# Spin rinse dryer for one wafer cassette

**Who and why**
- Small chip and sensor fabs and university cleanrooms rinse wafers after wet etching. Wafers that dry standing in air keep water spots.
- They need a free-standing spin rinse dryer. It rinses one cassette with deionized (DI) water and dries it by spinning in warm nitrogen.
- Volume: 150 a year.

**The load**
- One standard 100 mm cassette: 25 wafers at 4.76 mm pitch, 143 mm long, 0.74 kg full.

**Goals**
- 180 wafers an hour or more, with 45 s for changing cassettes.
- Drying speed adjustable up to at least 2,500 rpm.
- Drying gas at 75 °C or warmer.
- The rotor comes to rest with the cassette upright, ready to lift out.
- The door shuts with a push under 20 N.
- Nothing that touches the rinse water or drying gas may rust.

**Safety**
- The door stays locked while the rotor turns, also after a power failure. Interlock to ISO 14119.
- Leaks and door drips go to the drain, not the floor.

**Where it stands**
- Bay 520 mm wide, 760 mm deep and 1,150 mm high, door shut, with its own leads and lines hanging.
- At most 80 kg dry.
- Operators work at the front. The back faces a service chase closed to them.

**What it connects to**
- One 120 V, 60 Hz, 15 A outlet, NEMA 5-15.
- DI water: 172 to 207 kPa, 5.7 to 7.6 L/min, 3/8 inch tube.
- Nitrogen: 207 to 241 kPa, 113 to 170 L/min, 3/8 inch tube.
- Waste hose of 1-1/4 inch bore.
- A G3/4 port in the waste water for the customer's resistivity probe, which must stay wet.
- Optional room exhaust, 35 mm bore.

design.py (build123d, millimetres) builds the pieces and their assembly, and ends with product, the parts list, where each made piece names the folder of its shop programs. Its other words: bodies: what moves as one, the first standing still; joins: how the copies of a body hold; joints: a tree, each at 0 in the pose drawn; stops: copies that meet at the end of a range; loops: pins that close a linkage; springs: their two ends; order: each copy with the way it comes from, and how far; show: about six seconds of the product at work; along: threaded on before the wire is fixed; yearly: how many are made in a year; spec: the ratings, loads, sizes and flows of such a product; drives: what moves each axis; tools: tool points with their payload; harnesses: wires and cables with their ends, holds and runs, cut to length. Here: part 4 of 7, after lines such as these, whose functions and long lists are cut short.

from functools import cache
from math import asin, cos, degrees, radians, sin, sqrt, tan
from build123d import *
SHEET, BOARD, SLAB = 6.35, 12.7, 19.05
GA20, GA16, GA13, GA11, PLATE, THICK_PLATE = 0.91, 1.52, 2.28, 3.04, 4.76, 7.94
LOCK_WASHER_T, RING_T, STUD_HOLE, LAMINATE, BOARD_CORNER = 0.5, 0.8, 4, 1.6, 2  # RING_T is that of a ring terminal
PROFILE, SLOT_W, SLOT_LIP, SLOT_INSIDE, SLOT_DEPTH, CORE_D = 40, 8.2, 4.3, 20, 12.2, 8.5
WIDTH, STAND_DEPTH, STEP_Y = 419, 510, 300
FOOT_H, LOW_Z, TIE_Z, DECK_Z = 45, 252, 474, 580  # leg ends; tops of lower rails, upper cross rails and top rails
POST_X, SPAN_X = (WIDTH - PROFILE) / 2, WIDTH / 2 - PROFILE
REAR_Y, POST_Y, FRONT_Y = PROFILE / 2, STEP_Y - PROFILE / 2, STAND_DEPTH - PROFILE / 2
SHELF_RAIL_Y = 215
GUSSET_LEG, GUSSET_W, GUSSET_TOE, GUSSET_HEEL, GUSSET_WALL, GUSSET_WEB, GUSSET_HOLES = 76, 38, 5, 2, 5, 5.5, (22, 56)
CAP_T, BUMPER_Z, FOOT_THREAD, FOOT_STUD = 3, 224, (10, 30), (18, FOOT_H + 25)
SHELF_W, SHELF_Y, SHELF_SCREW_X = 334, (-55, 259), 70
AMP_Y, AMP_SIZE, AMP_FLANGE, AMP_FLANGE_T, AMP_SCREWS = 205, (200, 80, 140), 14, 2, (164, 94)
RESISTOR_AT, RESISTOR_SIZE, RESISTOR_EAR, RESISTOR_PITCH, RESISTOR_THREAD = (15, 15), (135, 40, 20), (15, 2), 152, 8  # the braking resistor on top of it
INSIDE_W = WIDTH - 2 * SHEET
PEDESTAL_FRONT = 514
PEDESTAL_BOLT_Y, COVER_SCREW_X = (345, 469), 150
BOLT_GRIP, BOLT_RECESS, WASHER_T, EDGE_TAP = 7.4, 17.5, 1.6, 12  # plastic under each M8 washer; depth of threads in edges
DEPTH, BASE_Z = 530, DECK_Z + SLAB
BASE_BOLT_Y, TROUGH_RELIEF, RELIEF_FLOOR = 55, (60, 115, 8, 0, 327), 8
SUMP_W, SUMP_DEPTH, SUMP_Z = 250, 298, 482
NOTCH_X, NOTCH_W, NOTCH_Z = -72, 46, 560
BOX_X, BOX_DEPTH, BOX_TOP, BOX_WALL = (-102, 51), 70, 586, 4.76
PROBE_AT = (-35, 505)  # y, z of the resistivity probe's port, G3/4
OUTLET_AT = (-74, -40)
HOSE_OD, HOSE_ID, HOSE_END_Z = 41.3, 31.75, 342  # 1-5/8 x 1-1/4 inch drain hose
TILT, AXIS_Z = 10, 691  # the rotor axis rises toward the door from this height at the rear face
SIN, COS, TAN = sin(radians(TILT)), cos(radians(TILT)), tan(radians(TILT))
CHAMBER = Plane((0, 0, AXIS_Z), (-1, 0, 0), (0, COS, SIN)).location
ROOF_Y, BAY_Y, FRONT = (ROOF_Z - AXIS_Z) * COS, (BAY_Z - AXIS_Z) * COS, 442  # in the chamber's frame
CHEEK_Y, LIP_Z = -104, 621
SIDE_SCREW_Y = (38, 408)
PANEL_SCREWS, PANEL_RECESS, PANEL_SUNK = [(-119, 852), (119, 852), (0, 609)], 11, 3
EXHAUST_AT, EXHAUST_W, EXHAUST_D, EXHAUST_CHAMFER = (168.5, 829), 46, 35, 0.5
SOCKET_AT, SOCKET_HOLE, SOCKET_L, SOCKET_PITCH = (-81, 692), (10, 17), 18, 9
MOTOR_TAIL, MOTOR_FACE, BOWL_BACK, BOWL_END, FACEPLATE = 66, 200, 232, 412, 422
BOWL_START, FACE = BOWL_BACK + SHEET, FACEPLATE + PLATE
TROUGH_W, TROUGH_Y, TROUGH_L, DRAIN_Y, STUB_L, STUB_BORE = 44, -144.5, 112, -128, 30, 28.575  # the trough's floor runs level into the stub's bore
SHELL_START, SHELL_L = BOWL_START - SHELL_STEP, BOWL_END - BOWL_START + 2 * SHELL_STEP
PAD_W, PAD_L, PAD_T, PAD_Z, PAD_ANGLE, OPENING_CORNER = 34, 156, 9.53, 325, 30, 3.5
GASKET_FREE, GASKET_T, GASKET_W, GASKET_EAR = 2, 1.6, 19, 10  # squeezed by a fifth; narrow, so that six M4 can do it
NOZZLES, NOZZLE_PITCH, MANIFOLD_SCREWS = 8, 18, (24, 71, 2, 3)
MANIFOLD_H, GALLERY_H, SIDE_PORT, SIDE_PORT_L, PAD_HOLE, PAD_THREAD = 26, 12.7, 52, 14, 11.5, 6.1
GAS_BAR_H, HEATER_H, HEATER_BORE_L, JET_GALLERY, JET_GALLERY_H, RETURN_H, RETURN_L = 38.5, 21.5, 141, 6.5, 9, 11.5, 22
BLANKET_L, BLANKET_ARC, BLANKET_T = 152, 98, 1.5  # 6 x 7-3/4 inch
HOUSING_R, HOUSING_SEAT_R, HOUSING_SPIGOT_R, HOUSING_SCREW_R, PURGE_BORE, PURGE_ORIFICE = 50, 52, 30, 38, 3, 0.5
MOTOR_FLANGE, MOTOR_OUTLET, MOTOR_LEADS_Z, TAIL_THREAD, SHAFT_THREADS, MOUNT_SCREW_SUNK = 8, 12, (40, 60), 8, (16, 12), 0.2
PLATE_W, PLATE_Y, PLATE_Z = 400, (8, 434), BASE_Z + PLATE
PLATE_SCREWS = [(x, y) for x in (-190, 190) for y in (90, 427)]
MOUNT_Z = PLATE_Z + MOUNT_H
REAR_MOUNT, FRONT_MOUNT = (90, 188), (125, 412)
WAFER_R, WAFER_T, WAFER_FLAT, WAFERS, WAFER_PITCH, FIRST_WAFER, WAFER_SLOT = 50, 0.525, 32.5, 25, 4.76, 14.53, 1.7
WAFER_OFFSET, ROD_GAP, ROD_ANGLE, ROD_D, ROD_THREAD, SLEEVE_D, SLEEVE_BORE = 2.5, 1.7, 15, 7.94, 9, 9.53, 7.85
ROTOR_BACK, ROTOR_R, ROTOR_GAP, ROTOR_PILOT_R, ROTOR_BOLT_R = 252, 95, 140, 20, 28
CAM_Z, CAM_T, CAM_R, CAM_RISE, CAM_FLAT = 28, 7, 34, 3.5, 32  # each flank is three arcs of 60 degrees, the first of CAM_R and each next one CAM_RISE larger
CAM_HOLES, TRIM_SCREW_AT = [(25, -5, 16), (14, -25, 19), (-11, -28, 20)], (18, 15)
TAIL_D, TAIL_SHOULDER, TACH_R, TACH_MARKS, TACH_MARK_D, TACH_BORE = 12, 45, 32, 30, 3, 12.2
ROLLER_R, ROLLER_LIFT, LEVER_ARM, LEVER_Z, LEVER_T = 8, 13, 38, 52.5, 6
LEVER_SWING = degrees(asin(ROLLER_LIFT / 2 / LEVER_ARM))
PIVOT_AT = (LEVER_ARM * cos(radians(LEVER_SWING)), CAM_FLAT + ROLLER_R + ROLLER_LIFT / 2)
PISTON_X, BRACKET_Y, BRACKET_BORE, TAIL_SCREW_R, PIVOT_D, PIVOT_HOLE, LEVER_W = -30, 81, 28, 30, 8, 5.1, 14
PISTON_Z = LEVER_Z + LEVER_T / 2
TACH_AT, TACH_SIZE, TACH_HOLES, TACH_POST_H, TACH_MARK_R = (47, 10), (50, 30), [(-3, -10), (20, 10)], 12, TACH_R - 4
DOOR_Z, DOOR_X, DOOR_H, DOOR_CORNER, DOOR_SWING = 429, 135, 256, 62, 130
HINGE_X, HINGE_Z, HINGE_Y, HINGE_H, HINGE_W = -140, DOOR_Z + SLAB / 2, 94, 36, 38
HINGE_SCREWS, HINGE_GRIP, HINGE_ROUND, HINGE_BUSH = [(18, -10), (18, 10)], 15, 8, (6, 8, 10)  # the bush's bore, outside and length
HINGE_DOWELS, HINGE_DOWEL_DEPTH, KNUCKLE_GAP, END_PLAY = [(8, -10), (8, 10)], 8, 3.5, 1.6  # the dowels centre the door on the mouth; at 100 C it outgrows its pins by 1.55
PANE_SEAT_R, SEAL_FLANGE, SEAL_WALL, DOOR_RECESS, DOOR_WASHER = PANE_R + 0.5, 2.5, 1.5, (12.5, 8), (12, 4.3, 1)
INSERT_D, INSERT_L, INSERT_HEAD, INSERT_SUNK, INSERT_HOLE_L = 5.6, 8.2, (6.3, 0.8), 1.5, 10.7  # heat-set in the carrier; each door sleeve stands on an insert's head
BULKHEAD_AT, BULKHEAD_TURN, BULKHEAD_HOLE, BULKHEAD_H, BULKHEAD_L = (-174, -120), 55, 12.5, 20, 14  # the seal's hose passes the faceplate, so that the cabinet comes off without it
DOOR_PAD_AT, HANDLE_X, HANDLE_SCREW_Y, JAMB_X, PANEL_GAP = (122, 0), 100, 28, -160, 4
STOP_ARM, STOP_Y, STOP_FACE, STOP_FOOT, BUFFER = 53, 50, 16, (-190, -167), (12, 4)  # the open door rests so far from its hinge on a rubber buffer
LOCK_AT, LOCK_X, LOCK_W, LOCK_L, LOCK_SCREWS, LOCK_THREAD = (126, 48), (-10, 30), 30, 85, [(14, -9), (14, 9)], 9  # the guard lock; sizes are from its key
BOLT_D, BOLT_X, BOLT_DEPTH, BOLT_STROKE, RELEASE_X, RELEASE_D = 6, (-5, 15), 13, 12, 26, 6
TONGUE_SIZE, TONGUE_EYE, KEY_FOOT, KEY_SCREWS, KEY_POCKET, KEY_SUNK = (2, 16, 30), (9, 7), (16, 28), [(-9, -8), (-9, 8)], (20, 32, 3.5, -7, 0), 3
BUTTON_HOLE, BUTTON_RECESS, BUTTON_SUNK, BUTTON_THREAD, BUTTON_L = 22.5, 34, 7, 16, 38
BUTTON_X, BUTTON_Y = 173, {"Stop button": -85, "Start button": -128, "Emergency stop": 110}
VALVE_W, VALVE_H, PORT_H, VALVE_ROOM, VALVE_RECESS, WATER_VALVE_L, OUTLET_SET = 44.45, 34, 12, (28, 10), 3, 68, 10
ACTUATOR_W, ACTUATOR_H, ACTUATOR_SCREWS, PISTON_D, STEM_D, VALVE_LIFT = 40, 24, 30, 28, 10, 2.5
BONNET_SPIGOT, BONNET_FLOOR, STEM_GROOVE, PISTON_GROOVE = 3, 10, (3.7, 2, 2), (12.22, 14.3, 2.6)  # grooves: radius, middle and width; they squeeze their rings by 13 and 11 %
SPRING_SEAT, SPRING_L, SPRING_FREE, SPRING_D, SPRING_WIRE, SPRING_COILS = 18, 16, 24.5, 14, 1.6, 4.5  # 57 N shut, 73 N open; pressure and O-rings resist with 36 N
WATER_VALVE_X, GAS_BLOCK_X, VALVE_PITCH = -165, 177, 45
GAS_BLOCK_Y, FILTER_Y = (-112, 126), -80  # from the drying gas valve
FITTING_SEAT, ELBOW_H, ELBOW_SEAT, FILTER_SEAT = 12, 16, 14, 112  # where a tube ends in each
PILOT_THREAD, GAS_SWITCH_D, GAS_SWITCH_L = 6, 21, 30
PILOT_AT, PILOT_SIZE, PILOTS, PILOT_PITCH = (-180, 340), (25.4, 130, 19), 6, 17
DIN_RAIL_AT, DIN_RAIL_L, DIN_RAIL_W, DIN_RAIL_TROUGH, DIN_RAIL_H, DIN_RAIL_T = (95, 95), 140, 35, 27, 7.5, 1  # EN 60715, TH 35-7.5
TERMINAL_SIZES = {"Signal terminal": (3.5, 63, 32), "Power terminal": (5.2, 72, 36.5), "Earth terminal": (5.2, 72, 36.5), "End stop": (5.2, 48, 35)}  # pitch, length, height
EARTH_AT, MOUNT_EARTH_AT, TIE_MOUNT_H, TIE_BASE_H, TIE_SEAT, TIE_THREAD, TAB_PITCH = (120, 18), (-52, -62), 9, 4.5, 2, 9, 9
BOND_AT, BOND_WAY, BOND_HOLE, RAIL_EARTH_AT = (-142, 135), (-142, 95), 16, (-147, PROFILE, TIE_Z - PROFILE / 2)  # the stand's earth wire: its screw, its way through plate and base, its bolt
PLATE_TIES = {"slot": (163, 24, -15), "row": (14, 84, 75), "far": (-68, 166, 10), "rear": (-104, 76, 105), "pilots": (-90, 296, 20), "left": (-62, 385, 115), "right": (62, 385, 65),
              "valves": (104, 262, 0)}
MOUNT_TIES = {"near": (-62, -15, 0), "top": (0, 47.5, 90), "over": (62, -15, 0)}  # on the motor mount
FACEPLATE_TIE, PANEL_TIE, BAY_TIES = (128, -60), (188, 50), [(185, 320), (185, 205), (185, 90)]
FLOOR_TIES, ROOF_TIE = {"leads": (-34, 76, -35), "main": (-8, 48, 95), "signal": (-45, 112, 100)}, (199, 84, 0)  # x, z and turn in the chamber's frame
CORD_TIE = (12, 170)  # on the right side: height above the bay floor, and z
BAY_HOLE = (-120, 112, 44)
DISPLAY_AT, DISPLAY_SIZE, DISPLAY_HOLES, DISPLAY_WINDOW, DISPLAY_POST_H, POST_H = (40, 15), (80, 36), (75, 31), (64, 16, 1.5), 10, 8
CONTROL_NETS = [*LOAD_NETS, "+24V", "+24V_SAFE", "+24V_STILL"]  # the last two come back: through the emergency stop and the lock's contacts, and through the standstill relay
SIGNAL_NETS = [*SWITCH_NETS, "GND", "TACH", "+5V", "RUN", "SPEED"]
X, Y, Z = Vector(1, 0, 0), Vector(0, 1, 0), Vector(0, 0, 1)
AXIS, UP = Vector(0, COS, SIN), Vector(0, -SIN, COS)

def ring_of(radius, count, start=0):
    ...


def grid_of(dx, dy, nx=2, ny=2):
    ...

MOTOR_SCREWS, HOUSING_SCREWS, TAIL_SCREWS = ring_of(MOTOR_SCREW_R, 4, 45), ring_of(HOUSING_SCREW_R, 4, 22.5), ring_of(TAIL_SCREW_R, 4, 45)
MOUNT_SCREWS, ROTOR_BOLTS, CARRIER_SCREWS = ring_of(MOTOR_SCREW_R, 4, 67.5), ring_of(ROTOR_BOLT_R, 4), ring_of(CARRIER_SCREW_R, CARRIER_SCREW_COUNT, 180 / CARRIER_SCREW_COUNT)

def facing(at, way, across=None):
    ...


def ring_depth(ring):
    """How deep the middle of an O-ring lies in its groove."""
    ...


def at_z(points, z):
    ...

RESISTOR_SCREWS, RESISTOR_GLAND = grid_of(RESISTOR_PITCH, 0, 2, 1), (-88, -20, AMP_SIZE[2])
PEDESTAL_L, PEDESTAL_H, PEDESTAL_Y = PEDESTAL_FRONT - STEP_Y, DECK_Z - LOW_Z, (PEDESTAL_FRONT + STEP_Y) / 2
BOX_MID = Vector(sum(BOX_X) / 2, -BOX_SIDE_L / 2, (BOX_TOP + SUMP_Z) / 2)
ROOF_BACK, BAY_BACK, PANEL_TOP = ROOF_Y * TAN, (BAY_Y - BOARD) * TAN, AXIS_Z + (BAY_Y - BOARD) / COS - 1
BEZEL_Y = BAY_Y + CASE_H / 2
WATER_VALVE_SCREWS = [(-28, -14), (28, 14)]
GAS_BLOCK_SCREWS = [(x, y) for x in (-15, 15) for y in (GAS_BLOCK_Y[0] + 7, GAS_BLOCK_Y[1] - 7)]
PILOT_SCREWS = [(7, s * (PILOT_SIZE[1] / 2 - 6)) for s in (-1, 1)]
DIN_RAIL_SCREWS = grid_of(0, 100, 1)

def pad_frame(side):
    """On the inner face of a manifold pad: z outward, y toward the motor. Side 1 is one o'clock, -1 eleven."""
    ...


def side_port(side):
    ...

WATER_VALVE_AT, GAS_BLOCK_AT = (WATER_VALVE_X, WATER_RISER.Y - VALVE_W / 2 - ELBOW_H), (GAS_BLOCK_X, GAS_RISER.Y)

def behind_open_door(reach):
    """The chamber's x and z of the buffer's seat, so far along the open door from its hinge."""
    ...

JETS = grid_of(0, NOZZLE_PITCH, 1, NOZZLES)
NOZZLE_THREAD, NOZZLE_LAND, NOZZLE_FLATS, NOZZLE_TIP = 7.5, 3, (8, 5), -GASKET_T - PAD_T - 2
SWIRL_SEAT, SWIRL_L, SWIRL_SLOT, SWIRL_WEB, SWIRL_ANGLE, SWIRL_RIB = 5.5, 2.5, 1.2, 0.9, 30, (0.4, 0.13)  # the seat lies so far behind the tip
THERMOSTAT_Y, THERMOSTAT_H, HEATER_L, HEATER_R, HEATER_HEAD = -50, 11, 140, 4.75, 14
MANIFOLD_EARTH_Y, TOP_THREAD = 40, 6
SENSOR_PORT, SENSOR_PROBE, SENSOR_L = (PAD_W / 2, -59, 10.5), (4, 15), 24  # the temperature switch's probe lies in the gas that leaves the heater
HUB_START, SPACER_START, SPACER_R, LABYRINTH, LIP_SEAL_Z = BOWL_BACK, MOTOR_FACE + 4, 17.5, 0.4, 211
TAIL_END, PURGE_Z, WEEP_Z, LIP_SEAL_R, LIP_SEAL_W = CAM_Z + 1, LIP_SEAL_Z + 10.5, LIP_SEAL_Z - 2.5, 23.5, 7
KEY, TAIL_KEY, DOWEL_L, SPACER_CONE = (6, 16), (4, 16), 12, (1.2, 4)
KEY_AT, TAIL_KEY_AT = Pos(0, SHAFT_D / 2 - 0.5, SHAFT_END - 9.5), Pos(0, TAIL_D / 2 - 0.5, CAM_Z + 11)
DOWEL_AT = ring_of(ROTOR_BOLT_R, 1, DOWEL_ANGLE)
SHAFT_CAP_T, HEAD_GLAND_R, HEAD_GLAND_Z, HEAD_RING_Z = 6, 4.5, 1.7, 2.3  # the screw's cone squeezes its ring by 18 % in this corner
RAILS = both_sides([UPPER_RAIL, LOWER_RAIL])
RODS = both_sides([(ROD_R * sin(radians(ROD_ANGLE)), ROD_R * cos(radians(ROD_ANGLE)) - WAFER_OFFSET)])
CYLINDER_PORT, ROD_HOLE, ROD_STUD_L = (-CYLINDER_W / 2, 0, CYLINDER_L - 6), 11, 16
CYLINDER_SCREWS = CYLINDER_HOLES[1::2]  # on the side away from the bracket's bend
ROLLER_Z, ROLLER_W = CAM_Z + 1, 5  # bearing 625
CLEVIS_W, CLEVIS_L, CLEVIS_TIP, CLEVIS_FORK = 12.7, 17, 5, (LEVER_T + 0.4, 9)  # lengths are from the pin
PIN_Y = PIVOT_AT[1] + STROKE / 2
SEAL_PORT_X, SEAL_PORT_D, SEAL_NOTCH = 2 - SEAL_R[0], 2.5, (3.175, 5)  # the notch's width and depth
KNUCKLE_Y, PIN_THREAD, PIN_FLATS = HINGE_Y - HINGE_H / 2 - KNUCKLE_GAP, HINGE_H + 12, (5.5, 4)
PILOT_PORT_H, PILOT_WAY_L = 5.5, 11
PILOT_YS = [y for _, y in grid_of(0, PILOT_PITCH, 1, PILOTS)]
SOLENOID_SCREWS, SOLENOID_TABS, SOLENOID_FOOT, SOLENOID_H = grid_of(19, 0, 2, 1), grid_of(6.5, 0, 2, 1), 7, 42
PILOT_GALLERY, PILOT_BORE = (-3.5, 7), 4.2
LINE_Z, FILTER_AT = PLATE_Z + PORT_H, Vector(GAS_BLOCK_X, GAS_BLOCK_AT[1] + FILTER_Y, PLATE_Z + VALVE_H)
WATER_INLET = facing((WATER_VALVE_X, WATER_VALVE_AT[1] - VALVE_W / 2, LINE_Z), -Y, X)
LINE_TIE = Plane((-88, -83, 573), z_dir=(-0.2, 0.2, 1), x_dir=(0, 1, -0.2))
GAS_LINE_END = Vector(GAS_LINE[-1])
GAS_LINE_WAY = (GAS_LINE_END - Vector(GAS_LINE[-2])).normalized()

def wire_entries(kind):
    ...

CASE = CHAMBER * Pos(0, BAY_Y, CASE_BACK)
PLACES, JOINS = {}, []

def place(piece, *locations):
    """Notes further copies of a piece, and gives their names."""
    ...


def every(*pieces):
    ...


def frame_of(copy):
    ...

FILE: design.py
def put(copies, way=None, travel=40):
    return [{"put": copies} if way is None else {"put": copies, "from": list(way), "travel": travel}]


def lead_in(copies, *moves):
    """Straight moves, from the place outward."""
    return [{"put": copies, "path": [list(move) for move in moves]}]


def fit(piece, *locations, way=None, travel=40):
    """Places copies and puts them on, each from its own z unless a way is given."""
    ways = {}
    for copy in place(piece, *locations):
        ways.setdefault(tuple(round(v, 6) + 0.0 for v in (frame_of(copy).z_dir if way is None else way)), []).append(copy)
    return [step for way, copies in ways.items() for step in put(copies, way, travel)]


def group(name, steps, way=None, travel=40):
    return [{"group": name, "steps": steps}, *put([f"@{name}"], way, travel)]


def join(how, firsts, seconds):
    JOINS.extend([a, b, how] for a in firsts for b in seconds)


def pair(how, firsts, seconds):
    JOINS.extend([a, b, how] for a, b in zip(firsts, seconds, strict=True))


def on(frame, points, z=0.0, turn=Location()):
    return [frame * Pos(p[0], p[1], z) * turn for p in points]


OVER = Rot(180, 0, 0)
MACHINE = Location()
TIES, EARTHS = {}, {}


def tie_mounts(screw, travel=40, **frames):
    steps = [*fit("Tie mount", *frames.values(), travel=travel), *fit(screw, *[frame * Pos(0, 0, TIE_SEAT) for frame in frames.values()], travel=travel)]
    TIES.update(zip(frames, every("Tie mount")[-len(frames):]))
    return steps


def tie_bases(piece, **frames):
    steps = fit(piece, *frames.values())
    TIES.update(zip(frames, every(piece)[-len(frames):]))
    return steps


def tied_on(piece, *locations):
    return [{"put": place(piece, *locations), "in_place": "tied"}]


def locked(screw, places):
    return [*fit("Lock washer M4", *places), *fit(screw, *[seat * Pos(0, 0, LOCK_WASHER_T) for seat in places], travel=50)]


def earth_seat(name, frame, size=4):
    """A serrated washer that bites bare metal; a ring terminal lies on it."""
    steps = fit(f"Lock washer M{size}", frame, travel=15)
    EARTHS[name] = every(f"Lock washer M{size}")[-1]
    return steps


def earth_clamp(name, piece):
    return fit(piece, frame_of(EARTHS[name]).location * Pos(0, 0, LOCK_WASHER_T + RING_T), travel=15)


# Stand; the slot nuts' teeth pierce the anodising and the gussets' screw seats are bare, so that each joint carries the earth on
SLOT_NUTS = {}


def bar(piece, start, way):
    return place(piece, facing(start, way, Y if way == X else X))[0]


def slot_nuts(rail, points, out, size=8):
    SLOT_NUTS.setdefault(rail, []).extend(place(f"Slot nut M{size}", *[facing(p, out, frame_of(rail).z_dir) for p in points]))


def gusset(corner, u, rail_u, v, rail_v):
    """In the corner from which one profile runs along u and the other along v; its web faces outward."""
    corner = Vector(corner)
    first, second = (u, v) if u.cross(v).dot(corner - Vector(0, STEP_Y / 2, 0)) > 0 else (v, u)
    steps = fit("Gusset", facing(corner, first.cross(second), first))
    for rail, way, out in ((rail_u, u, v), (rail_v, v, u)):
        slot_nuts(rail, [corner + way * s for s in GUSSET_HOLES], out)
        screws = place("Button screw M8x16", *[facing(corner + way * s + out * GUSSET_WALL, out) for s in GUSSET_HOLES])
        steps += lead_in(screws, out * GUSSET_LEG, first.cross(second) * PROFILE)
    return steps


def loaded(rail, way=None):
    """A profile with its nuts slid in from the end."""
    return group(rail.lower(), put([rail]) + put(SLOT_NUTS[rail], frame_of(rail).z_dir, STAND_DEPTH), way)


UNDER_TOP, UNDER_LOW = DECK_Z - PROFILE, LOW_Z - PROFILE
SIDE_BARS, SIDE_GUSSETS, CROSS_GUSSETS = {}, {}, []
for side in (-1, 1):
    px = side * POST_X
    rear_leg, front_leg, post = bar("Rear leg", (px, REAR_Y, FOOT_H), Z), bar("Front leg", (px, FRONT_Y, FOOT_H), Z), bar("Post", (px, POST_Y, LOW_Z), Z)
    lower_rail, top_rail = bar("Lower rail", (px, PROFILE, LOW_Z - PROFILE / 2), Y), bar("Top rail", (px, 0, DECK_Z - PROFILE / 2), Y)
    SIDE_BARS[side] = {"rear": rear_leg, "lower": lower_rail, "post": post, "top": top_rail, "front": front_leg}
    SIDE_GUSSETS[side] = [
        *gusset((px, PROFILE, UNDER_TOP), Y, top_rail, -Z, rear_leg), *gusset((px, STEP_Y - PROFILE, UNDER_TOP), -Y, top_rail, -Z, post),
        *gusset((px, PROFILE, LOW_Z), Y, lower_rail, Z, rear_leg), *gusset((px, STEP_Y - PROFILE, LOW_Z), -Y, lower_rail, Z, post),
        *gusset((px, PROFILE, UNDER_LOW), Y, lower_rail, -Z, rear_leg), *gusset((px, STAND_DEPTH - PROFILE, UNDER_LOW), -Y, lower_rail, -Z, front_leg)]
    slot_nuts(top_rail, [(px, BASE_BOLT_Y, DECK_Z)], Z)
    slot_nuts(lower_rail, [(px, y, LOW_Z) for y in PEDESTAL_BOLT_Y], Z)
# Cross rails: y, top, the profiles that they join, and the way in which their gussets reach along these
for rail_y, rail_z, ends, reach in [(REAR_Y, TIE_Z, "rear", -Z), (POST_Y, TIE_Z, "post", -Z), (REAR_Y, LOW_Z, "lower", Y),
                                    (FRONT_Y, LOW_Z, "front", -Z), (POST_Y, LOW_Z, "lower", Y), (SHELF_RAIL_Y, LOW_Z, "lower", -Y)]:
    cross_rail = bar("Cross rail", (-SPAN_X, rail_y, rail_z - PROFILE / 2), X)
    for side in (-1, 1):
        CROSS_GUSSETS += gusset(Vector(side * SPAN_X, rail_y, rail_z - PROFILE / 2) + reach * (PROFILE / 2), X * -side, cross_rail, reach, SIDE_BARS[side][ends])
SHELF_SCREWS, SHELF_Z = [(s * SHELF_SCREW_X, SHELF_RAIL_Y) for s in (-1, 1)], LOW_Z + SHEET
slot_nuts(cross_rail, at_z(SHELF_SCREWS, LOW_Z), Z, 6)
RAIL_TIE = Pos(148, REAR_Y, TIE_Z) * Rot(0, 0, -30)  # holds the drive cables
slot_nuts("Cross rail-1", [RAIL_TIE.position], Z, 4)
slot_nuts("Cross rail-1", [RAIL_EARTH_AT], Y)


def side_frame(side):
    return [step for rail, way in zip(SIDE_BARS[side].values(), (None, Y, Z, Z, -Z)) for step in loaded(rail, way)] + SIDE_GUSSETS[side]


AMP = Pos(0, AMP_Y, SHELF_Z)
RESISTOR = AMP * Pos(*RESISTOR_AT, AMP_SIZE[2])
STAND = [
    *group("left frame", side_frame(-1)), *[step for rail in every("Cross rail") for step in loaded(rail, X)], *group("right frame", side_frame(1), X), *CROSS_GUSSETS,
    *[step for k, foot in enumerate(Pos(s * POST_X, y) for s in (-1, 1) for y in (REAR_Y, FRONT_Y)) for step in
      group(f"foot {k + 1}", [*fit("Foot", foot), *fit("Thin nut M10", foot * Pos(0, 0, FOOT_H - 5))], -Z)],
    *fit("End cap", *[facing((s * POST_X, y, top - PROFILE / 2), way, X)
                      for y, top, way in ((0, DECK_Z, -Y), (STEP_Y - CAP_T, DECK_Z, Y), (STAND_DEPTH, LOW_Z, Y)) for s in (-1, 1)]),
    *fit("Bumper", facing((-POST_X, 0, BUMPER_Z), -Y, Z)),
    *tie_mounts("Button screw M4x12", rail=RAIL_TIE), *earth_seat("stand", facing(RAIL_EARTH_AT, Y), 8),
    *fit("Shelf", Pos(0, 0, LOW_Z), way=-Y, travel=320), *fit("Flat screw M6x16", *on(MACHINE, SHELF_SCREWS, SHELF_Z)),
    *fit("Speed controller", AMP, way=Z, travel=340), *fit("Button screw M4x14", *on(AMP, grid_of(*AMP_SCREWS), AMP_FLANGE_T), travel=160),
    *fit("Nut M4", *on(AMP, grid_of(*AMP_SCREWS), -SHEET, OVER)),
    *fit("Braking resistor", RESISTOR), *locked("Button screw M4x10", on(RESISTOR, RESISTOR_SCREWS, RESISTOR_EAR[1]))]
pair("press", every("End cap"), every("Top rail", "Top rail", "Lower rail"))
join("snap", every("Bumper"), ["Rear leg-1"])

def bolt_down(points, floor):
    return fit("Washer M8", *on(MACHINE, points, floor + BOLT_GRIP)) + fit("Button screw M8x20", *on(MACHINE, points, floor + BOLT_GRIP + WASHER_T))


# Pedestal; polypropylene is welded with hot gas and filler rod throughout
PEDESTAL_MID, PEDESTAL_BOLTS = (LOW_Z + DECK_Z) / 2, [(s * POST_X, y) for s in (-1, 1) for y in PEDESTAL_BOLT_Y]
PEDESTAL = [
    *group("pedestal", [
        *fit("Pedestal back", facing((0, STEP_Y + SHEET, PEDESTAL_MID), -Y, X)),
        *fit("Pedestal deck", Pos(0, PEDESTAL_Y, LOW_Z), Pos(0, PEDESTAL_Y, DECK_Z) * Rot(0, 180, 0), way=Y),
        *fit("Pedestal side", *[facing((s * INSIDE_W / 2, PEDESTAL_Y, PEDESTAL_MID), X * s, Y) for s in (-1, 1)])], Y, 230),
    *bolt_down(PEDESTAL_BOLTS, LOW_Z)]
join("weld", every("Pedestal back", "Pedestal side"), every("Pedestal deck"))
join("weld", every("Pedestal back"), every("Pedestal side"))
PEDESTAL_COVER = facing((0, PEDESTAL_FRONT - SHEET, PEDESTAL_MID), Y, X)

# Base with sump and drain box
SUMP_MID = (SUMP_Z + DECK_Z) / 2
BASE = [
    *group("base", [
        *fit("Sump floor", Pos(0, SUMP_DEPTH / 2, SUMP_Z)),
        *fit("Sump side", *[facing((s * (SUMP_W / 2 - SHEET), SUMP_DEPTH / 2, SUMP_MID), X * s, Y * s) for s in (-1, 1)]),
        *fit("Sump back", facing((0, SHEET, SUMP_MID), -Y, X)), *fit("Sump front", facing((0, SUMP_DEPTH - SHEET, SUMP_MID), Y, -X)),
        *fit("Tube saddle", facing((NOTCH_X, SHEET, AXIS_Z + DRAIN_Y / COS + 1.5 * SHEET * TAN), Y, -X)), *fit("Base", Pos(0, 0, DECK_Z)),
        *fit("Drain box floor", Pos(0, 0, SUMP_Z), way=-Y), *fit("Standpipe", Pos(*OUTLET_AT, SUMP_Z), way=-Z, travel=50), *fit("Culvert", Pos(*OUTLET_AT, SUMP_Z + SHEET)),
        *fit("Drain box side", facing((BOX_X[0] + BOX_WALL, BOX_MID.Y, BOX_MID.Z), -X, -Y)),
        *fit("Drain box port side", facing((BOX_X[1] - SHEET, BOX_MID.Y, BOX_MID.Z), X, Y)),
        *fit("Drain box face", facing((BOX_MID.X, BOX_WALL - BOX_DEPTH, BOX_MID.Z), -Y, X)),
        *fit("Pipe plug", facing((BOX_X[1], *PROBE_AT), X, Y))], Z, 130),
    *bolt_down([(s * POST_X, BASE_BOLT_Y) for s in (-1, 1)], DECK_Z),
    *fit("Washer M8", *on(MACHINE, PEDESTAL_BOLTS, DECK_Z - BOLT_GRIP, OVER)), *fit("Button screw M8x25", *on(MACHINE, PEDESTAL_BOLTS, DECK_Z - BOLT_GRIP - WASHER_T, OVER)),
    *fit("Pedestal cover", PEDESTAL_COVER), *fit("Button screw M4x16", *on(PEDESTAL_COVER, grid_of(2 * COVER_SCREW_X, PEDESTAL_H - BOARD), SHEET)),
    *fit("Outlet hose", Pos(*OUTLET_AT, HOSE_END_Z), way=-Z), *fit("Hose clamp", Pos(*OUTLET_AT, SUMP_Z - 9), way=-Z, travel=150)]
join("weld", every("Sump floor", "Base"), every("Sump side", "Sump back", "Sump front"))
join("weld", every("Sump side"), every("Sump back", "Sump front"))
join("weld", every("Sump back", "Drain box face"), every("Drain box floor", "Drain box side", "Drain box port side"))
join("weld", every("Drain box floor"), every("Standpipe", "Drain box side", "Drain box port side"))
join("weld", every("Culvert"), every("Drain box floor", "Sump back", "Standpipe"))
join("weld", every("Tube saddle"), every("Sump back"))

# Bowl: TIG welded; mouth, hinge dowels, pads and the seal housing's seat are then machined in one set-up, and all is electropolished
PADS = [pad_frame(1), pad_frame(-1)]
WATER_MANIFOLD, GAS_MANIFOLD = [pad * Pos(0, 0, PAD_T + GASKET_T) for pad in PADS]


def axial(z):
    return CHAMBER * Pos(0, 0, z)


DOOR_STOP, LOCK = CHAMBER * facing((0, STOP_Y, 0), -Y, X), CHAMBER * Pos(*LOCK_AT, FACEPLATE)
BOWL = [
    *fit("Bowl shell", axial(SHELL_START)), *fit("Manifold pad", *PADS),
    *fit("Trough end", axial(SHELL_START + TROUGH_L), way=-UP), *fit("Trough", axial(SHELL_START), way=-UP),
    *fit("Bowl back", axial(BOWL_BACK), way=-AXIS), *fit("Drain stub", CHAMBER * Pos(0, DRAIN_Y, BOWL_BACK - STUB_L), way=-AXIS),
    *fit("Bowl ring", axial(BOWL_END)), *fit("Faceplate", axial(FACEPLATE)), *fit("Door stop", DOOR_STOP, way=AXIS),
    *fit("Bowl foot", *[Pos(s * FRONT_MOUNT[0], FRONT_MOUNT[1], MOUNT_Z) for s in (-1, 1)], way=-UP, travel=70)]
join("weld", every("Bowl shell"), every("Manifold pad", "Trough", "Trough end", "Bowl back", "Bowl ring"))
join("weld", every("Trough"), every("Trough end", "Bowl back"))
join("weld", every("Bowl back"), every("Drain stub"))
join("weld", every("Faceplate"), every("Bowl ring", "Bowl foot", "Door stop"))

# Shaft seal, motor and drive plate
DRIVE = [
    *group("shaft seal", [*fit("Seal housing", CHAMBER), *fit("Lip seal", axial(LIP_SEAL_Z), way=-AXIS), *fit("Housing O-ring", axial(BOWL_BACK - ring_depth("Housing O-ring")))], -AXIS),
    *fit("Flat screw M6x16", *on(CHAMBER, HOUSING_SCREWS, BOWL_START), travel=220),
    *fit("Motor mount", axial(MOTOR_FACE), way=-AXIS), *fit("Flat screw M4x12", *on(CHAMBER, MOUNT_SCREWS, MOTOR_FACE + MOUNT_SCREW_SUNK, OVER)),
    *group("motor", [*put(place("Motor case", CHAMBER) + place("Motor shaft", CHAMBER)), *fit("Shaft spacer", axial(SPACER_START), travel=50)], -AXIS, 80),
    *fit("Cap screw M5x20", *on(CHAMBER, MOTOR_SCREWS, MOTOR_FACE - MOTOR_FLANGE, OVER), travel=170),
    *lead_in(place("Drive key", CHAMBER * KEY_AT), UP * 4, AXIS * 210),
    *group("drive plate", [*fit("Drive plate", axial(ROTOR_BACK)), *fit("Rotor dowel", *on(CHAMBER, DOWEL_AT, ROTOR_BACK - 8)),
                           *fit("Hub O-ring", axial(HUB_START + ring_depth("Hub O-ring")), way=-AXIS)], AXIS, 210),
    *group("shaft cap", [*fit("Shaft cap", axial(ROTOR_BACK)), *fit("Cap O-ring", axial(ROTOR_BACK + ring_depth("Cap O-ring")), way=-AXIS),
                         *fit("Screw O-ring", axial(ROTOR_BACK + HEAD_RING_Z))], AXIS, 200),
    *fit("Flat screw M6x20", axial(ROTOR_BACK + SHAFT_CAP_T), travel=200),
    *tie_mounts("Button screw M4x6", 240, face=CHAMBER * Pos(*FACEPLATE_TIE, FACEPLATE) * OVER,
                **{name: CHAMBER * Pos(x, y, MOTOR_FACE) * OVER * Rot(0, 0, turn) for name, (x, y, turn) in MOUNT_TIES.items()}),
    *earth_seat("chamber", CHAMBER * Pos(*MOUNT_EARTH_AT, MOTOR_FACE) * OVER)]
join("press", every("Lip seal"), every("Seal housing"))
join("press", every("Rotor dowel"), every("Drive plate"))

# Positioner, tachometer and cam
BRACKET_Z = MOTOR_TAIL - GA11
LEVER = CHAMBER * Pos(*PIVOT_AT, LEVER_Z) * Rot(0, 0, -LEVER_SWING)
ROLLER = LEVER * Pos(-LEVER_ARM, 0, ROLLER_Z - LEVER_Z)
CLEVIS, CYLINDER = [CHAMBER * facing((PISTON_X, y, PISTON_Z), Y, X) for y in (PIN_Y, BRACKET_Y)]
CYLINDER_FEED = CYLINDER * facing(CYLINDER_PORT, -X)
TACH = CHAMBER * Pos(*TACH_AT, MOTOR_TAIL)
LEVER_PARTS = [*fit("Follower lever", LEVER), *fit("Roller spacer", ROLLER * Pos(0, 0, ROLLER_W), way=-AXIS),
               *put(place("Roller inner", ROLLER) + place("Roller outer", ROLLER), -AXIS), *fit("Cap screw M5x30", ROLLER * OVER)]
# The pin is pressed on the bench, with the clevis flat on the anvil and a shim beside the lever in its fork
LINKAGE = [*fit("Clevis", CLEVIS, way=-AXIS), *group("lever", LEVER_PARTS, -UP), *fit("Clevis pin", CHAMBER * Pos(PISTON_X, PIN_Y, PISTON_Z + DOWEL_L / 2) * OVER)]
POSITIONER = [
    *group("bracket", [
        *fit("Positioner bracket", CHAMBER), *fit("Standoff M3x12", *on(TACH, TACH_HOLES, 0, OVER)),
        *put(place("Cylinder body", CYLINDER) + place("Cylinder rod", CLEVIS * Pos(0, 0, CLEVIS_L)), UP),
        *fit("Button screw M5x10", *on(CYLINDER, CYLINDER_SCREWS, -GA11, OVER)),
        *fit("Set screw M6x16", CLEVIS * Pos(0, 0, CLEVIS_L - ROD_STUD_L / 2) * OVER), *fit("Pilot fitting", CYLINDER_FEED)], -AXIS, 60),
    *fit("Button screw M4x10", *on(CHAMBER, TAIL_SCREWS, BRACKET_Z, OVER)),
    # The piston rod is turned by its flats, and draws the clevis up onto its stud
    {"group": "linkage", "steps": LINKAGE}, *lead_in(["@linkage"], -UP * (ROD_STUD_L / 2 + 2), -AXIS * 60),
    *fit("Lever pivot", CHAMBER * Pos(*PIVOT_AT, BRACKET_Z) * OVER), *fit("Stop nut M5", CHAMBER * Pos(*PIVOT_AT, MOTOR_TAIL), travel=15),
    *fit("Tach board", TACH * Pos(0, 0, -TACH_POST_H) * OVER), *fit("Button screw M3x6", *on(TACH, TACH_HOLES, -TACH_POST_H - LAMINATE, OVER))]
CAM_PARTS = [
    *fit("Cam key", CHAMBER * TAIL_KEY_AT, way=UP, travel=15), *fit("Tach disc", axial(TAIL_SHOULDER - GA20), way=-AXIS),
    *fit("Stop cam", axial(CAM_Z), way=-AXIS), *fit("Cam washer", axial(CAM_Z) * OVER),
    *fit("Lock washer M4", axial(CAM_Z - GA16) * OVER), *fit("Cap screw M4x12", axial(CAM_Z - GA16 - LOCK_WASHER_T) * OVER),
    *fit("Cap screw M5x8", CHAMBER * Pos(*TRIM_SCREW_AT, CAM_Z) * OVER)]
join("press", every("Standoff M3x12"), every("Positioner bracket"))
join("press", every("Clevis pin"), every("Clevis"))

# Manifolds, heaters, door lock and drain tube
MANIFOLDS = [
    *fit("Manifold gasket", *[pad * Pos(0, 0, PAD_T - (GASKET_FREE - GASKET_T) / 2) for pad in PADS]),
    *group("water manifold", [
        *fit("Water manifold", WATER_MANIFOLD),
        *[step for k, seat in enumerate(on(WATER_MANIFOLD, JETS), 1) for step in
          group(f"nozzle {k}", [*fit("Nozzle", seat), *fit("Swirl core", seat * Pos(0, 0, NOZZLE_TIP + SWIRL_SEAT + SWIRL_L / 2))], -Plane(seat).z_dir)],
        *fit("Tube fitting", side_port(1)), *fit("Check valve", WATER_MANIFOLD * facing((0, PAD_L / 2, GALLERY_H), Y, X))], Plane(WATER_MANIFOLD).z_dir),
    *fit("Manifold sleeve", *on(WATER_MANIFOLD, grid_of(*MANIFOLD_SCREWS), -GASKET_T)), *fit("Clamp plate", WATER_MANIFOLD * Pos(0, 0, MANIFOLD_H)),
    *locked("Cap screw M4x35", on(WATER_MANIFOLD, grid_of(*MANIFOLD_SCREWS), MANIFOLD_H + GA13)),
    *fit("Manifold spacer", *on(GAS_MANIFOLD, grid_of(*MANIFOLD_SCREWS), -GASKET_T)),
    *group("gas manifold", [
        *fit("Gas manifold", GAS_MANIFOLD), *fit("Tube fitting", side_port(-1)),
        *fit("Cartridge heater", GAS_MANIFOLD * facing((0, PAD_L / 2, HEATER_H), Y, X), travel=150), *fit("Manifold plug", GAS_MANIFOLD * facing((0, -PAD_L / 2, RETURN_H), -Y, X)),
        *fit("Pressure switch", GAS_MANIFOLD * facing((PAD_W / 2, SIDE_PORT, HEATER_H), X, -Z)), *fit("Temperature switch", GAS_MANIFOLD * facing(SENSOR_PORT, X, -Z)),
        *fit("Thermostat", GAS_MANIFOLD * Pos(0, THERMOSTAT_Y, GAS_BAR_H))], Plane(GAS_MANIFOLD).z_dir),
    *locked("Cap screw M4x45", on(GAS_MANIFOLD, grid_of(*MANIFOLD_SCREWS), GAS_BAR_H)), *earth_seat("manifold", GAS_MANIFOLD * Pos(0, MANIFOLD_EARTH_Y, GAS_BAR_H)),
    *fit("Blanket heater", axial(PAD_Z - BLANKET_L / 2) * Rot(0, 0, 12), way=X, travel=70),
    *fit("Blanket heater", axial(PAD_Z - BLANKET_L / 2) * Rot(0, 0, 168), way=-X, travel=70),
    *put(place("Door lock", LOCK) + place("Lock plunger", LOCK), -X), *fit("Flat screw M4x12", *on(LOCK, LOCK_SCREWS, PLATE))]
DRAIN = group("drain tube", [*fit("Drain tube", CHAMBER * Pos(0, DRAIN_Y)), *fit("Hose clamp", CHAMBER * Pos(0, DRAIN_Y, BOWL_BACK - 14) * Rot(0, 0, -90))], -AXIS)
pair("press", every("Swirl core"), every("Nozzle"))
join("glue", every("Blanket heater"), every("Bowl shell"))
pair("clamp", every("Hose clamp"), every("Outlet hose", "Drain tube"))
pair("press", every("Outlet hose", "Drain tube"), every("Standpipe", "Drain stub"))
join("snap", every("Drain tube"), every("Tube saddle"))

# Rotor: TIG welded and bored true, then balanced in two planes to ISO 21940 G6.3 with a full cassette, by opening the balance holes
RAIL_Z = ROTOR_BACK + SHEET
ROTOR = [
    *group("rotor", [
        *fit("Rotor back", axial(ROTOR_BACK)), *fit("Support rail", *on(CHAMBER, RAILS[1:3], RAIL_Z)),
        *fit("Guide rail", CHAMBER * Pos(*RAILS[0], RAIL_Z), CHAMBER * Pos(*RAILS[3], RAIL_Z) * Rot(0, 0, 90)), *fit("Rotor ring", axial(RAIL_Z + ROTOR_GAP)),
        *[step for k, rod in enumerate(on(CHAMBER, RODS, RAIL_Z)) for step in
          group(f"rod {k + 1}", [*fit("Retaining rod", rod), *fit("Rod sleeve", rod * Pos(0, 0, 0.5), travel=150)], UP, 60)],
        *fit("Button screw M4x14", *on(CHAMBER, RODS, ROTOR_BACK, OVER), *on(CHAMBER, RODS, RAIL_Z + ROTOR_GAP + SHEET))], AXIS, 200),
    *fit("Button screw M6x16", *on(CHAMBER, ROTOR_BOLTS, RAIL_Z), travel=200)]
join("weld", every("Rotor back", "Rotor ring"), every("Support rail", "Guide rail"))
pair("press", every("Rod sleeve"), every("Retaining rod"))
CASSETTE = CHAMBER * Pos(0, -WAFER_OFFSET, RAIL_Z)
# The operator loads the cassette through the open door; the order puts it in before the door is hung
LOAD = group("load", [*fit("Cassette", CASSETTE), *fit("Wafer", *[CASSETTE * Pos(0, 0, FIRST_WAFER - WAFER_SLOT / 2 + k * WAFER_PITCH) for k in range(WAFERS)], way=UP, travel=100)], AXIS, 200)
join("rests", every("Wafer"), every("Cassette"))

# Door
DOOR = axial(DOOR_Z)
HINGES = [CHAMBER * Pos(HINGE_X, s * HINGE_Y, FACE) for s in (-1, 1)]
HANDLE, LOCK_KEY = DOOR * Pos(HANDLE_X, 0, SLAB), DOOR * Pos(*LOCK_AT, KEY_SUNK)
DOOR_PARTS = [
    *fit("Door", DOOR), *fit("Window", DOOR, way=-AXIS),
    *fit("Lock tongue", LOCK_KEY, way=-AXIS), *fit("Button screw M4x12", *on(LOCK_KEY, KEY_SCREWS, -TONGUE_SIZE[0], OVER)),
    *fit("Hinge bush", *[DOOR * facing((HINGE_X, s * KNUCKLE_Y, SLAB / 2), Y * s) for s in (-1, 1)]),
    *group("seal carrier", [*fit("Seal carrier", DOOR), *fit("Carrier insert", *on(DOOR, CARRIER_SCREWS, -INSERT_SUNK)), *fit("Door seal", DOOR),
                            *[step for ring in ("Window O-ring", "Carrier O-ring") for step in fit(ring, DOOR * Pos(0, 0, -ring_depth(ring)))]], -AXIS),
    *fit("Door sleeve", *on(DOOR, CARRIER_SCREWS, -INSERT_SUNK)), *fit("Washer M4", *on(DOOR, CARRIER_SCREWS, SLAB - DOOR_RECESS[1])),
    *fit("Cap screw M4x20", *on(DOOR, CARRIER_SCREWS, SLAB - DOOR_RECESS[1] + DOOR_WASHER[2])),
    *fit("Handle", HANDLE), *fit("Button screw M5x14", *on(HANDLE, grid_of(0, 2 * HANDLE_SCREW_Y, 1), GA13)),
    *fit("Pilot elbow", DOOR * Pos(SEAL_PORT_X, 0, SLAB) * Rot(0, 0, -90))]
HANG_DOOR = [
    *fit("Door pad", CHAMBER * Pos(*DOOR_PAD_AT, FACE) * OVER, way=AXIS),
    *fit("Door buffer", DOOR_STOP * facing(behind_open_door(STOP_ARM), ring_of(1, 1, DOOR_SWING + 90)[0]), way=AXIS),
    *fit("Bulkhead elbow", CHAMBER * Pos(*BULKHEAD_AT, FACE) * Rot(0, 0, BULKHEAD_TURN)), *fit("Lock nut M12", CHAMBER * Pos(*BULKHEAD_AT, FACEPLATE) * OVER),
    *fit("Hinge dowel", *[p for hinge in HINGES for p in on(hinge, HINGE_DOWELS, -PLATE)]),
    *fit("Hinge block", *HINGES), *fit("Cap screw M5x20", *[p for hinge in HINGES for p in on(hinge, HINGE_SCREWS, HINGE_GRIP)]),
    {"group": "door", "steps": DOOR_PARTS}, {**put(["@door"], AXIS, 60)[0], "aside": {"Lock plunger-1": list(X * -BOLT_STROKE)}},  # the lock is released with its tool meanwhile
    *fit("Hinge pin", *[CHAMBER * facing((HINGE_X, s * (KNUCKLE_Y + 1 + play), HINGE_Z), Y * s, X) for s, play in ((-1, 0), (1, END_PLAY))], travel=60),
    *fit("Thin nut M8", *[CHAMBER * facing((HINGE_X, s * (HINGE_Y + HINGE_H / 2), HINGE_Z), Y * s, X) for s in (-1, 1)])]
join("press", every("Hinge bush"), every("Door"))
join("press", every("Carrier insert"), every("Seal carrier"))
join("press", every("Hinge dowel"), every("Faceplate"))
pair("glue", every("Door pad", "Door buffer"), every("Faceplate", "Door stop"))

# Valves: each frame lies on its body's top, with the pilot port toward -x
WATER_VALVE, GAS_BLOCK, PILOT = Pos(*WATER_VALVE_AT, PLATE_Z), Pos(*GAS_BLOCK_AT, PLATE_Z), Pos(*PILOT_AT, PLATE_Z)
VALVES = {"rinse valve": WATER_VALVE * Pos(0, 0, VALVE_H) * Rot(0, 0, 180),
          **{name: GAS_BLOCK * Pos(0, k * VALVE_PITCH, VALVE_H) for k, name in enumerate(("dry valve", "manifold purge valve", "bowl purge valve"))}}
VALVES["dry valve"] *= Rot(0, 0, 90)
POPPETS, VALVE_FEEDS = {}, {}


def actuator(name):
    top = VALVES[name]
    VALVE_FEEDS[name] = top * facing((-ACTUATOR_W / 2, 0, PILOT_PORT_H), -X, Y)
    POPPETS[name] = [*fit("Poppet", top), *fit("Stem O-ring", top * Pos(0, 0, STEM_GROOVE[1]), way=-Z), *fit("Piston O-ring", top * Pos(0, 0, PISTON_GROOVE[1]))]
    return [*group(f"{name} cylinder", [*fit("Valve cylinder", top), *fit("Bonnet O-ring", top * Pos(0, 0, ring_depth("Bonnet O-ring")), way=-Z),
                                        *fit("Pilot fitting", VALVE_FEEDS[name])], Z),
            *group(f"{name} poppet", POPPETS[name], Z), *fit("Valve spring", top * Pos(0, 0, SPRING_SEAT)), *fit("Valve cap", top * Pos(0, 0, ACTUATOR_H)),
            *fit("Cap screw M4x45", *on(top, grid_of(ACTUATOR_SCREWS, ACTUATOR_SCREWS), ACTUATOR_H + BOARD), travel=50)]


PILOT_PORTS = [PILOT * facing((PILOT_SIZE[0] / 2, y, PILOT_GALLERY[1]), X, Y) for y in PILOT_YS]
PILOT_FEED, PILOT_END = [PILOT * facing((PILOT_GALLERY[0], s * PILOT_SIZE[1] / 2, PILOT_GALLERY[1]), Y * s, X) for s in (1, -1)]
GAS_OUTLETS = [GAS_BLOCK * facing((-VALVE_W / 2, k * VALVE_PITCH, PORT_H), -X, Z) for k in range(3)]
PURGE_PORT = CHAMBER * facing((-HOUSING_R, 0, PURGE_Z), -X, Y)
FLUIDS = [
    *group("rinse valve", [
        *fit("Water valve body", WATER_VALVE), *fit("Tube fitting", WATER_INLET), *fit("Tube elbow", WATER_VALVE * facing((0, VALVE_W / 2, PORT_H), Y, Z)),
        *actuator("rinse valve")], Z),
    *fit("Cap screw M4x35", *on(WATER_VALVE, WATER_VALVE_SCREWS, VALVE_H - VALVE_RECESS), travel=90),
    *group("gas valves", [
        *fit("Gas valve block", GAS_BLOCK), *fit("Tube elbow", GAS_OUTLETS[0]), *fit("Purge fitting", *GAS_OUTLETS[1:]),
        *fit("Pressure switch", GAS_BLOCK * facing((0, GAS_BLOCK_Y[0], PORT_H), -Y, X)), *fit("Feed fitting", GAS_BLOCK * facing((0, GAS_BLOCK_Y[1], PORT_H), Y, X)),
        *fit("Filter", Pos(FILTER_AT)), *[step for name in list(VALVES)[1:] for step in actuator(name)]], Z),
    *fit("Cap screw M4x35", *on(GAS_BLOCK, GAS_BLOCK_SCREWS, VALVE_H - VALVE_RECESS)),
    *group("pilots", [
        *fit("Pilot manifold", PILOT), *fit("Pilot fitting", *PILOT_PORTS, PILOT_FEED), *fit("Gallery plug", PILOT_END),
        *fit("Solenoid", *on(PILOT, [(0, y) for y in PILOT_YS], PILOT_SIZE[2])),
        *fit("Cap screw M3x12", *[p for y in PILOT_YS for p in on(PILOT * Pos(0, y), SOLENOID_SCREWS, PILOT_SIZE[2] + SOLENOID_FOOT)], travel=55)], Z),
    *fit("Cap screw M4x20", *on(PILOT, PILOT_SCREWS, PILOT_SIZE[2] - VALVE_RECESS))]

# Terminals, from the rear: 24 V, signals, earth and mains. Ground and both 24 V rails have two each, under a bridge.
BRIDGED = ["+24V", "+24V_SAFE", "GND"]
TERMINAL_ROW = [*[("Signal terminal", net) for net in [*CONTROL_NETS, "+24V_STOP", *SIGNAL_NETS] for _ in range(1 + (net in BRIDGED))], ("Earth terminal", "PE"),
                *[("Power terminal", f"{branch}_{pole}") for branch in ("DRIVE", "GAS", "BOWL") for pole in "NL"]]
ENTRIES = {}  # by the terminal's number and a letter from A on the left to D on the right: net, terminal and mouth


def terminals():
    row = [("End stop", None), *TERMINAL_ROW, ("End stop", None)]
    steps, y = [], DIN_RAIL_AT[1] - sum(TERMINAL_SIZES[kind][0] for kind, _ in row) / 2
    for number, (kind, net) in enumerate(row):
        pitch, _, height = TERMINAL_SIZES[kind]
        foot = Vector(DIN_RAIL_AT[0], y + pitch / 2, PLATE_Z)
        steps += fit(kind, Pos(foot))
        ENTRIES.update({f"{number}{letter}": (net, every(kind)[-1], foot + mouth) for letter, mouth in zip("ABCD", wire_entries(kind)) if net})
        if net and net == row[number - 1][1]:
            steps += fit("Terminal bridge", Pos(DIN_RAIL_AT[0], y, PLATE_Z + height))
            join("press", every("Terminal bridge")[-1:], every(kind)[-2:])
        y += pitch
    return steps


TERMINALS = [
    *fit("Terminal rail", Pos(*DIN_RAIL_AT, PLATE_Z)), *fit("Lock washer M4", *on(Pos(*DIN_RAIL_AT), DIN_RAIL_SCREWS, PLATE_Z + DIN_RAIL_T)),
    *fit("Button screw M4x6", *on(Pos(*DIN_RAIL_AT), DIN_RAIL_SCREWS, PLATE_Z + DIN_RAIL_T + LOCK_WASHER_T)), *terminals(), *earth_seat("plate", Pos(*EARTH_AT, PLATE_Z)),
    *earth_seat("bond", Pos(*BOND_AT, PLATE_Z)),
    *tie_mounts("Button screw M4x6", **{name: Pos(x, y, PLATE_Z) * Rot(0, 0, turn) for name, (x, y, turn) in PLATE_TIES.items()})]
join("snap", every(*TERMINAL_SIZES), every("Terminal rail"))

# Base plate with the chamber on its rubber mounts
MOUNTS = [(s * x, y) for x, y in (REAR_MOUNT, FRONT_MOUNT) for s in (-1, 1)]
PROCESS_UNIT = [
    *group("process unit", [
        *fit("Base plate", Pos(0, 0, BASE_Z)), *fit("Plate lug", Pos(0, SHEET, PANEL_SCREWS[2][1])),
        *fit("Rubber mount", *on(MACHINE, MOUNTS, PLATE_Z)), *fit("Flat screw M6x12", *on(MACHINE, MOUNTS, BASE_Z, OVER)),
        *FLUIDS, *TERMINALS,
        *group("chamber", [*BOWL, *DRIVE, *fit("Purge restrictor", PURGE_PORT), *POSITIONER, *CAM_PARTS, *MANIFOLDS, *ROTOR, *LOAD, *HANG_DOOR], Z, 200),
        *lead_in(place("Stop nut M6", *on(MACHINE, MOUNTS[:2], MOUNT_Z + PLATE)), Z * 15, Y * -200),
        *[step for x, y in MOUNTS[2:] for step in lead_in(place("Stop nut M6", Pos(x, y, MOUNT_Z + PLATE)), Z * 15, X * x)],
        *DRAIN, *fit("Water riser", MACHINE, travel=20), *fit("Gas riser", MACHINE, travel=20)], Z, 120),
    *[step for x, y in PLATE_SCREWS for step in lead_in(place("Button screw M5x20", Pos(x, y, PLATE_Z)), Z * 30, X * x)],
    *earth_clamp("chamber", "Button screw M4x6"), *earth_clamp("manifold", "Button screw M4x6"),
    *fit("Switch boot", PLACES["Pressure switch"][0] * Pos(0, 0, GAS_SWITCH_L), travel=16), *fit("Thermostat boot", PLACES["Thermostat"][0] * Pos(0, 0, THERMOSTAT_H), travel=16),
    *earth_clamp("bond", "Button screw M4x6"), *earth_clamp("stand", "Button screw M8x12"),
    *fit("Gas line", MACHINE, travel=20), *fit("Water line", MACHINE, way=-Y, travel=20), *tied_on("Line tie", LINE_TIE.location),
    *fit("Tube fitting", facing(GAS_LINE_END + GAS_LINE_WAY * FITTING_SEAT, -GAS_LINE_WAY), way=GAS_LINE_WAY, travel=20)]
join("weld", every("Plate lug"), every("Base plate"))
pair("press", every("Switch boot", "Thermostat boot"), ["Pressure switch-1", "Thermostat-1"])
join("tie", every("Line tie"), every("Water line", "Gas line"))
# The tubes are bent in by hand; each end is flared over its fitting's nose and held by the nut
pair("press", [*every("Tube fitting", "Tube elbow"), "Filter-1"], ["Water riser-1", "Gas riser-1", "Water line-1", "Gas line-1", "Water riser-1", "Gas riser-1", "Gas line-1"])


def lying(height, x, z, turn):
    return CHAMBER * facing((x, height, z), Y, X) * Rot(0, 0, turn)


# Cabinet
FRONT_FACE, REAR_FACE = axial(FRONT), facing((0, 0, 0), -Y, X)

CABINET = [
    *group("cabinet", [
        *fit("Left side", facing((-(WIDTH - SHEET) / 2, 0, 0), X, Y)), *fit("Front panel", FRONT_FACE, way=X),
        *fit("Bay floor", CHAMBER * facing((0, BAY_Y - BOARD, 0), Y, X), way=X), *fit("Panel lug", *[Pos(x, SHEET, z) for x, z in PANEL_SCREWS[:2]], way=-Z),
        *fit("Tray lip", facing((0, DEPTH - SHEET, (DECK_Z + LIP_Z) / 2), Y, X), way=X), *fit("Right side", facing(((WIDTH - SHEET) / 2, 0, 0), X, Y)),
        *tie_bases("Weld-on tie base", **{name: lying(BAY_Y, *at) for name, at in FLOOR_TIES.items()}, wall=CHAMBER * facing((-INSIDE_W / 2, BAY_Y + CORD_TIE[0], CORD_TIE[1]), X, Y)),
        *fit("Roof", CHAMBER * facing((0, ROOF_Y - SHEET, (FRONT + ROOF_BACK) / 2), Y, X)), *tie_bases("Weld-on tie base", roof=lying(ROOF_Y, *ROOF_TIE)),
        *[step for name, y in BUTTON_Y.items() for step in fit(name, FRONT_FACE * Pos(BUTTON_X, y, -BUTTON_SUNK), travel=50)],
        *fit("Button nut", *on(FRONT_FACE, [(BUTTON_X, y) for y in BUTTON_Y.values()], -BOARD, OVER)),
        *tie_mounts("Button screw M4x10", panel=FRONT_FACE * Pos(*PANEL_TIE, -BOARD) * OVER,
                    **{f"bay{k}": CHAMBER * facing((x, BAY_Y - BOARD, z), -Y, X) for k, (x, z) in enumerate(BAY_TIES, 1)}),
        *fit("Grommet", CHAMBER * facing((BAY_HOLE[0], BAY_Y - BOARD, BAY_HOLE[1]), Y, X))], AXIS, 540),
    *fit("Flat screw M4x16", *[facing((s * WIDTH / 2, y, DECK_Z + SLAB / 2), X * s) for s in (-1, 1) for y in SIDE_SCREW_Y])]
join("weld", every("Left side", "Right side"), every("Front panel", "Bay floor", "Tray lip", "Roof"))
join("weld", every("Front panel"), every("Bay floor", "Roof"))
join("weld", every("Bay floor"), [*every("Panel lug"), *[TIES[name] for name in FLOOR_TIES]])
pair("weld", every("Right side", "Roof"), [TIES["wall"], TIES["roof"]])
REAR_PANEL = [
    {"group": "rear panel", "steps": [*fit("Rear panel", REAR_FACE), *fit("Exhaust block", REAR_FACE * Pos(*EXHAUST_AT)), *fit("Panel socket", REAR_FACE * Pos(*SOCKET_AT))]},
    *lead_in(["@rear panel"], Y * -10, Z * 25, Y * -150),
    *fit("Button screw M5x16", *on(REAR_FACE, PANEL_SCREWS, -PANEL_SUNK))]
join("weld", every("Exhaust block"), every("Rear panel"))
join("snap", every("Panel socket"), every("Rear panel"))

# Controller
BEZEL = FRONT_FACE * Pos(0, BEZEL_Y)
DISPLAY = BEZEL * Pos(*DISPLAY_AT)


def upright(points):
    return [CASE * facing(p, Y, X) for p in points]


def through_wall(piece, size, places):
    return [*fit(piece, *on(CASE, places, 0, OVER)), *fit(f"Lock nut M{size}", *on(CASE, places, GA16))]


def bonded(screw, places):
    """Serrated washers bite through the paint, so that the screws earth what they hold."""
    return [*fit("Lock washer M3", *places), *fit(screw, *[seat * Pos(0, 0, LOCK_WASHER_T) for seat in places])]


def earth_stud(name, frame):
    return [*fit("Earth stud", frame, way=-Plane(frame).z_dir, travel=20), *earth_seat(name, frame * Pos(0, 0, GA16))]
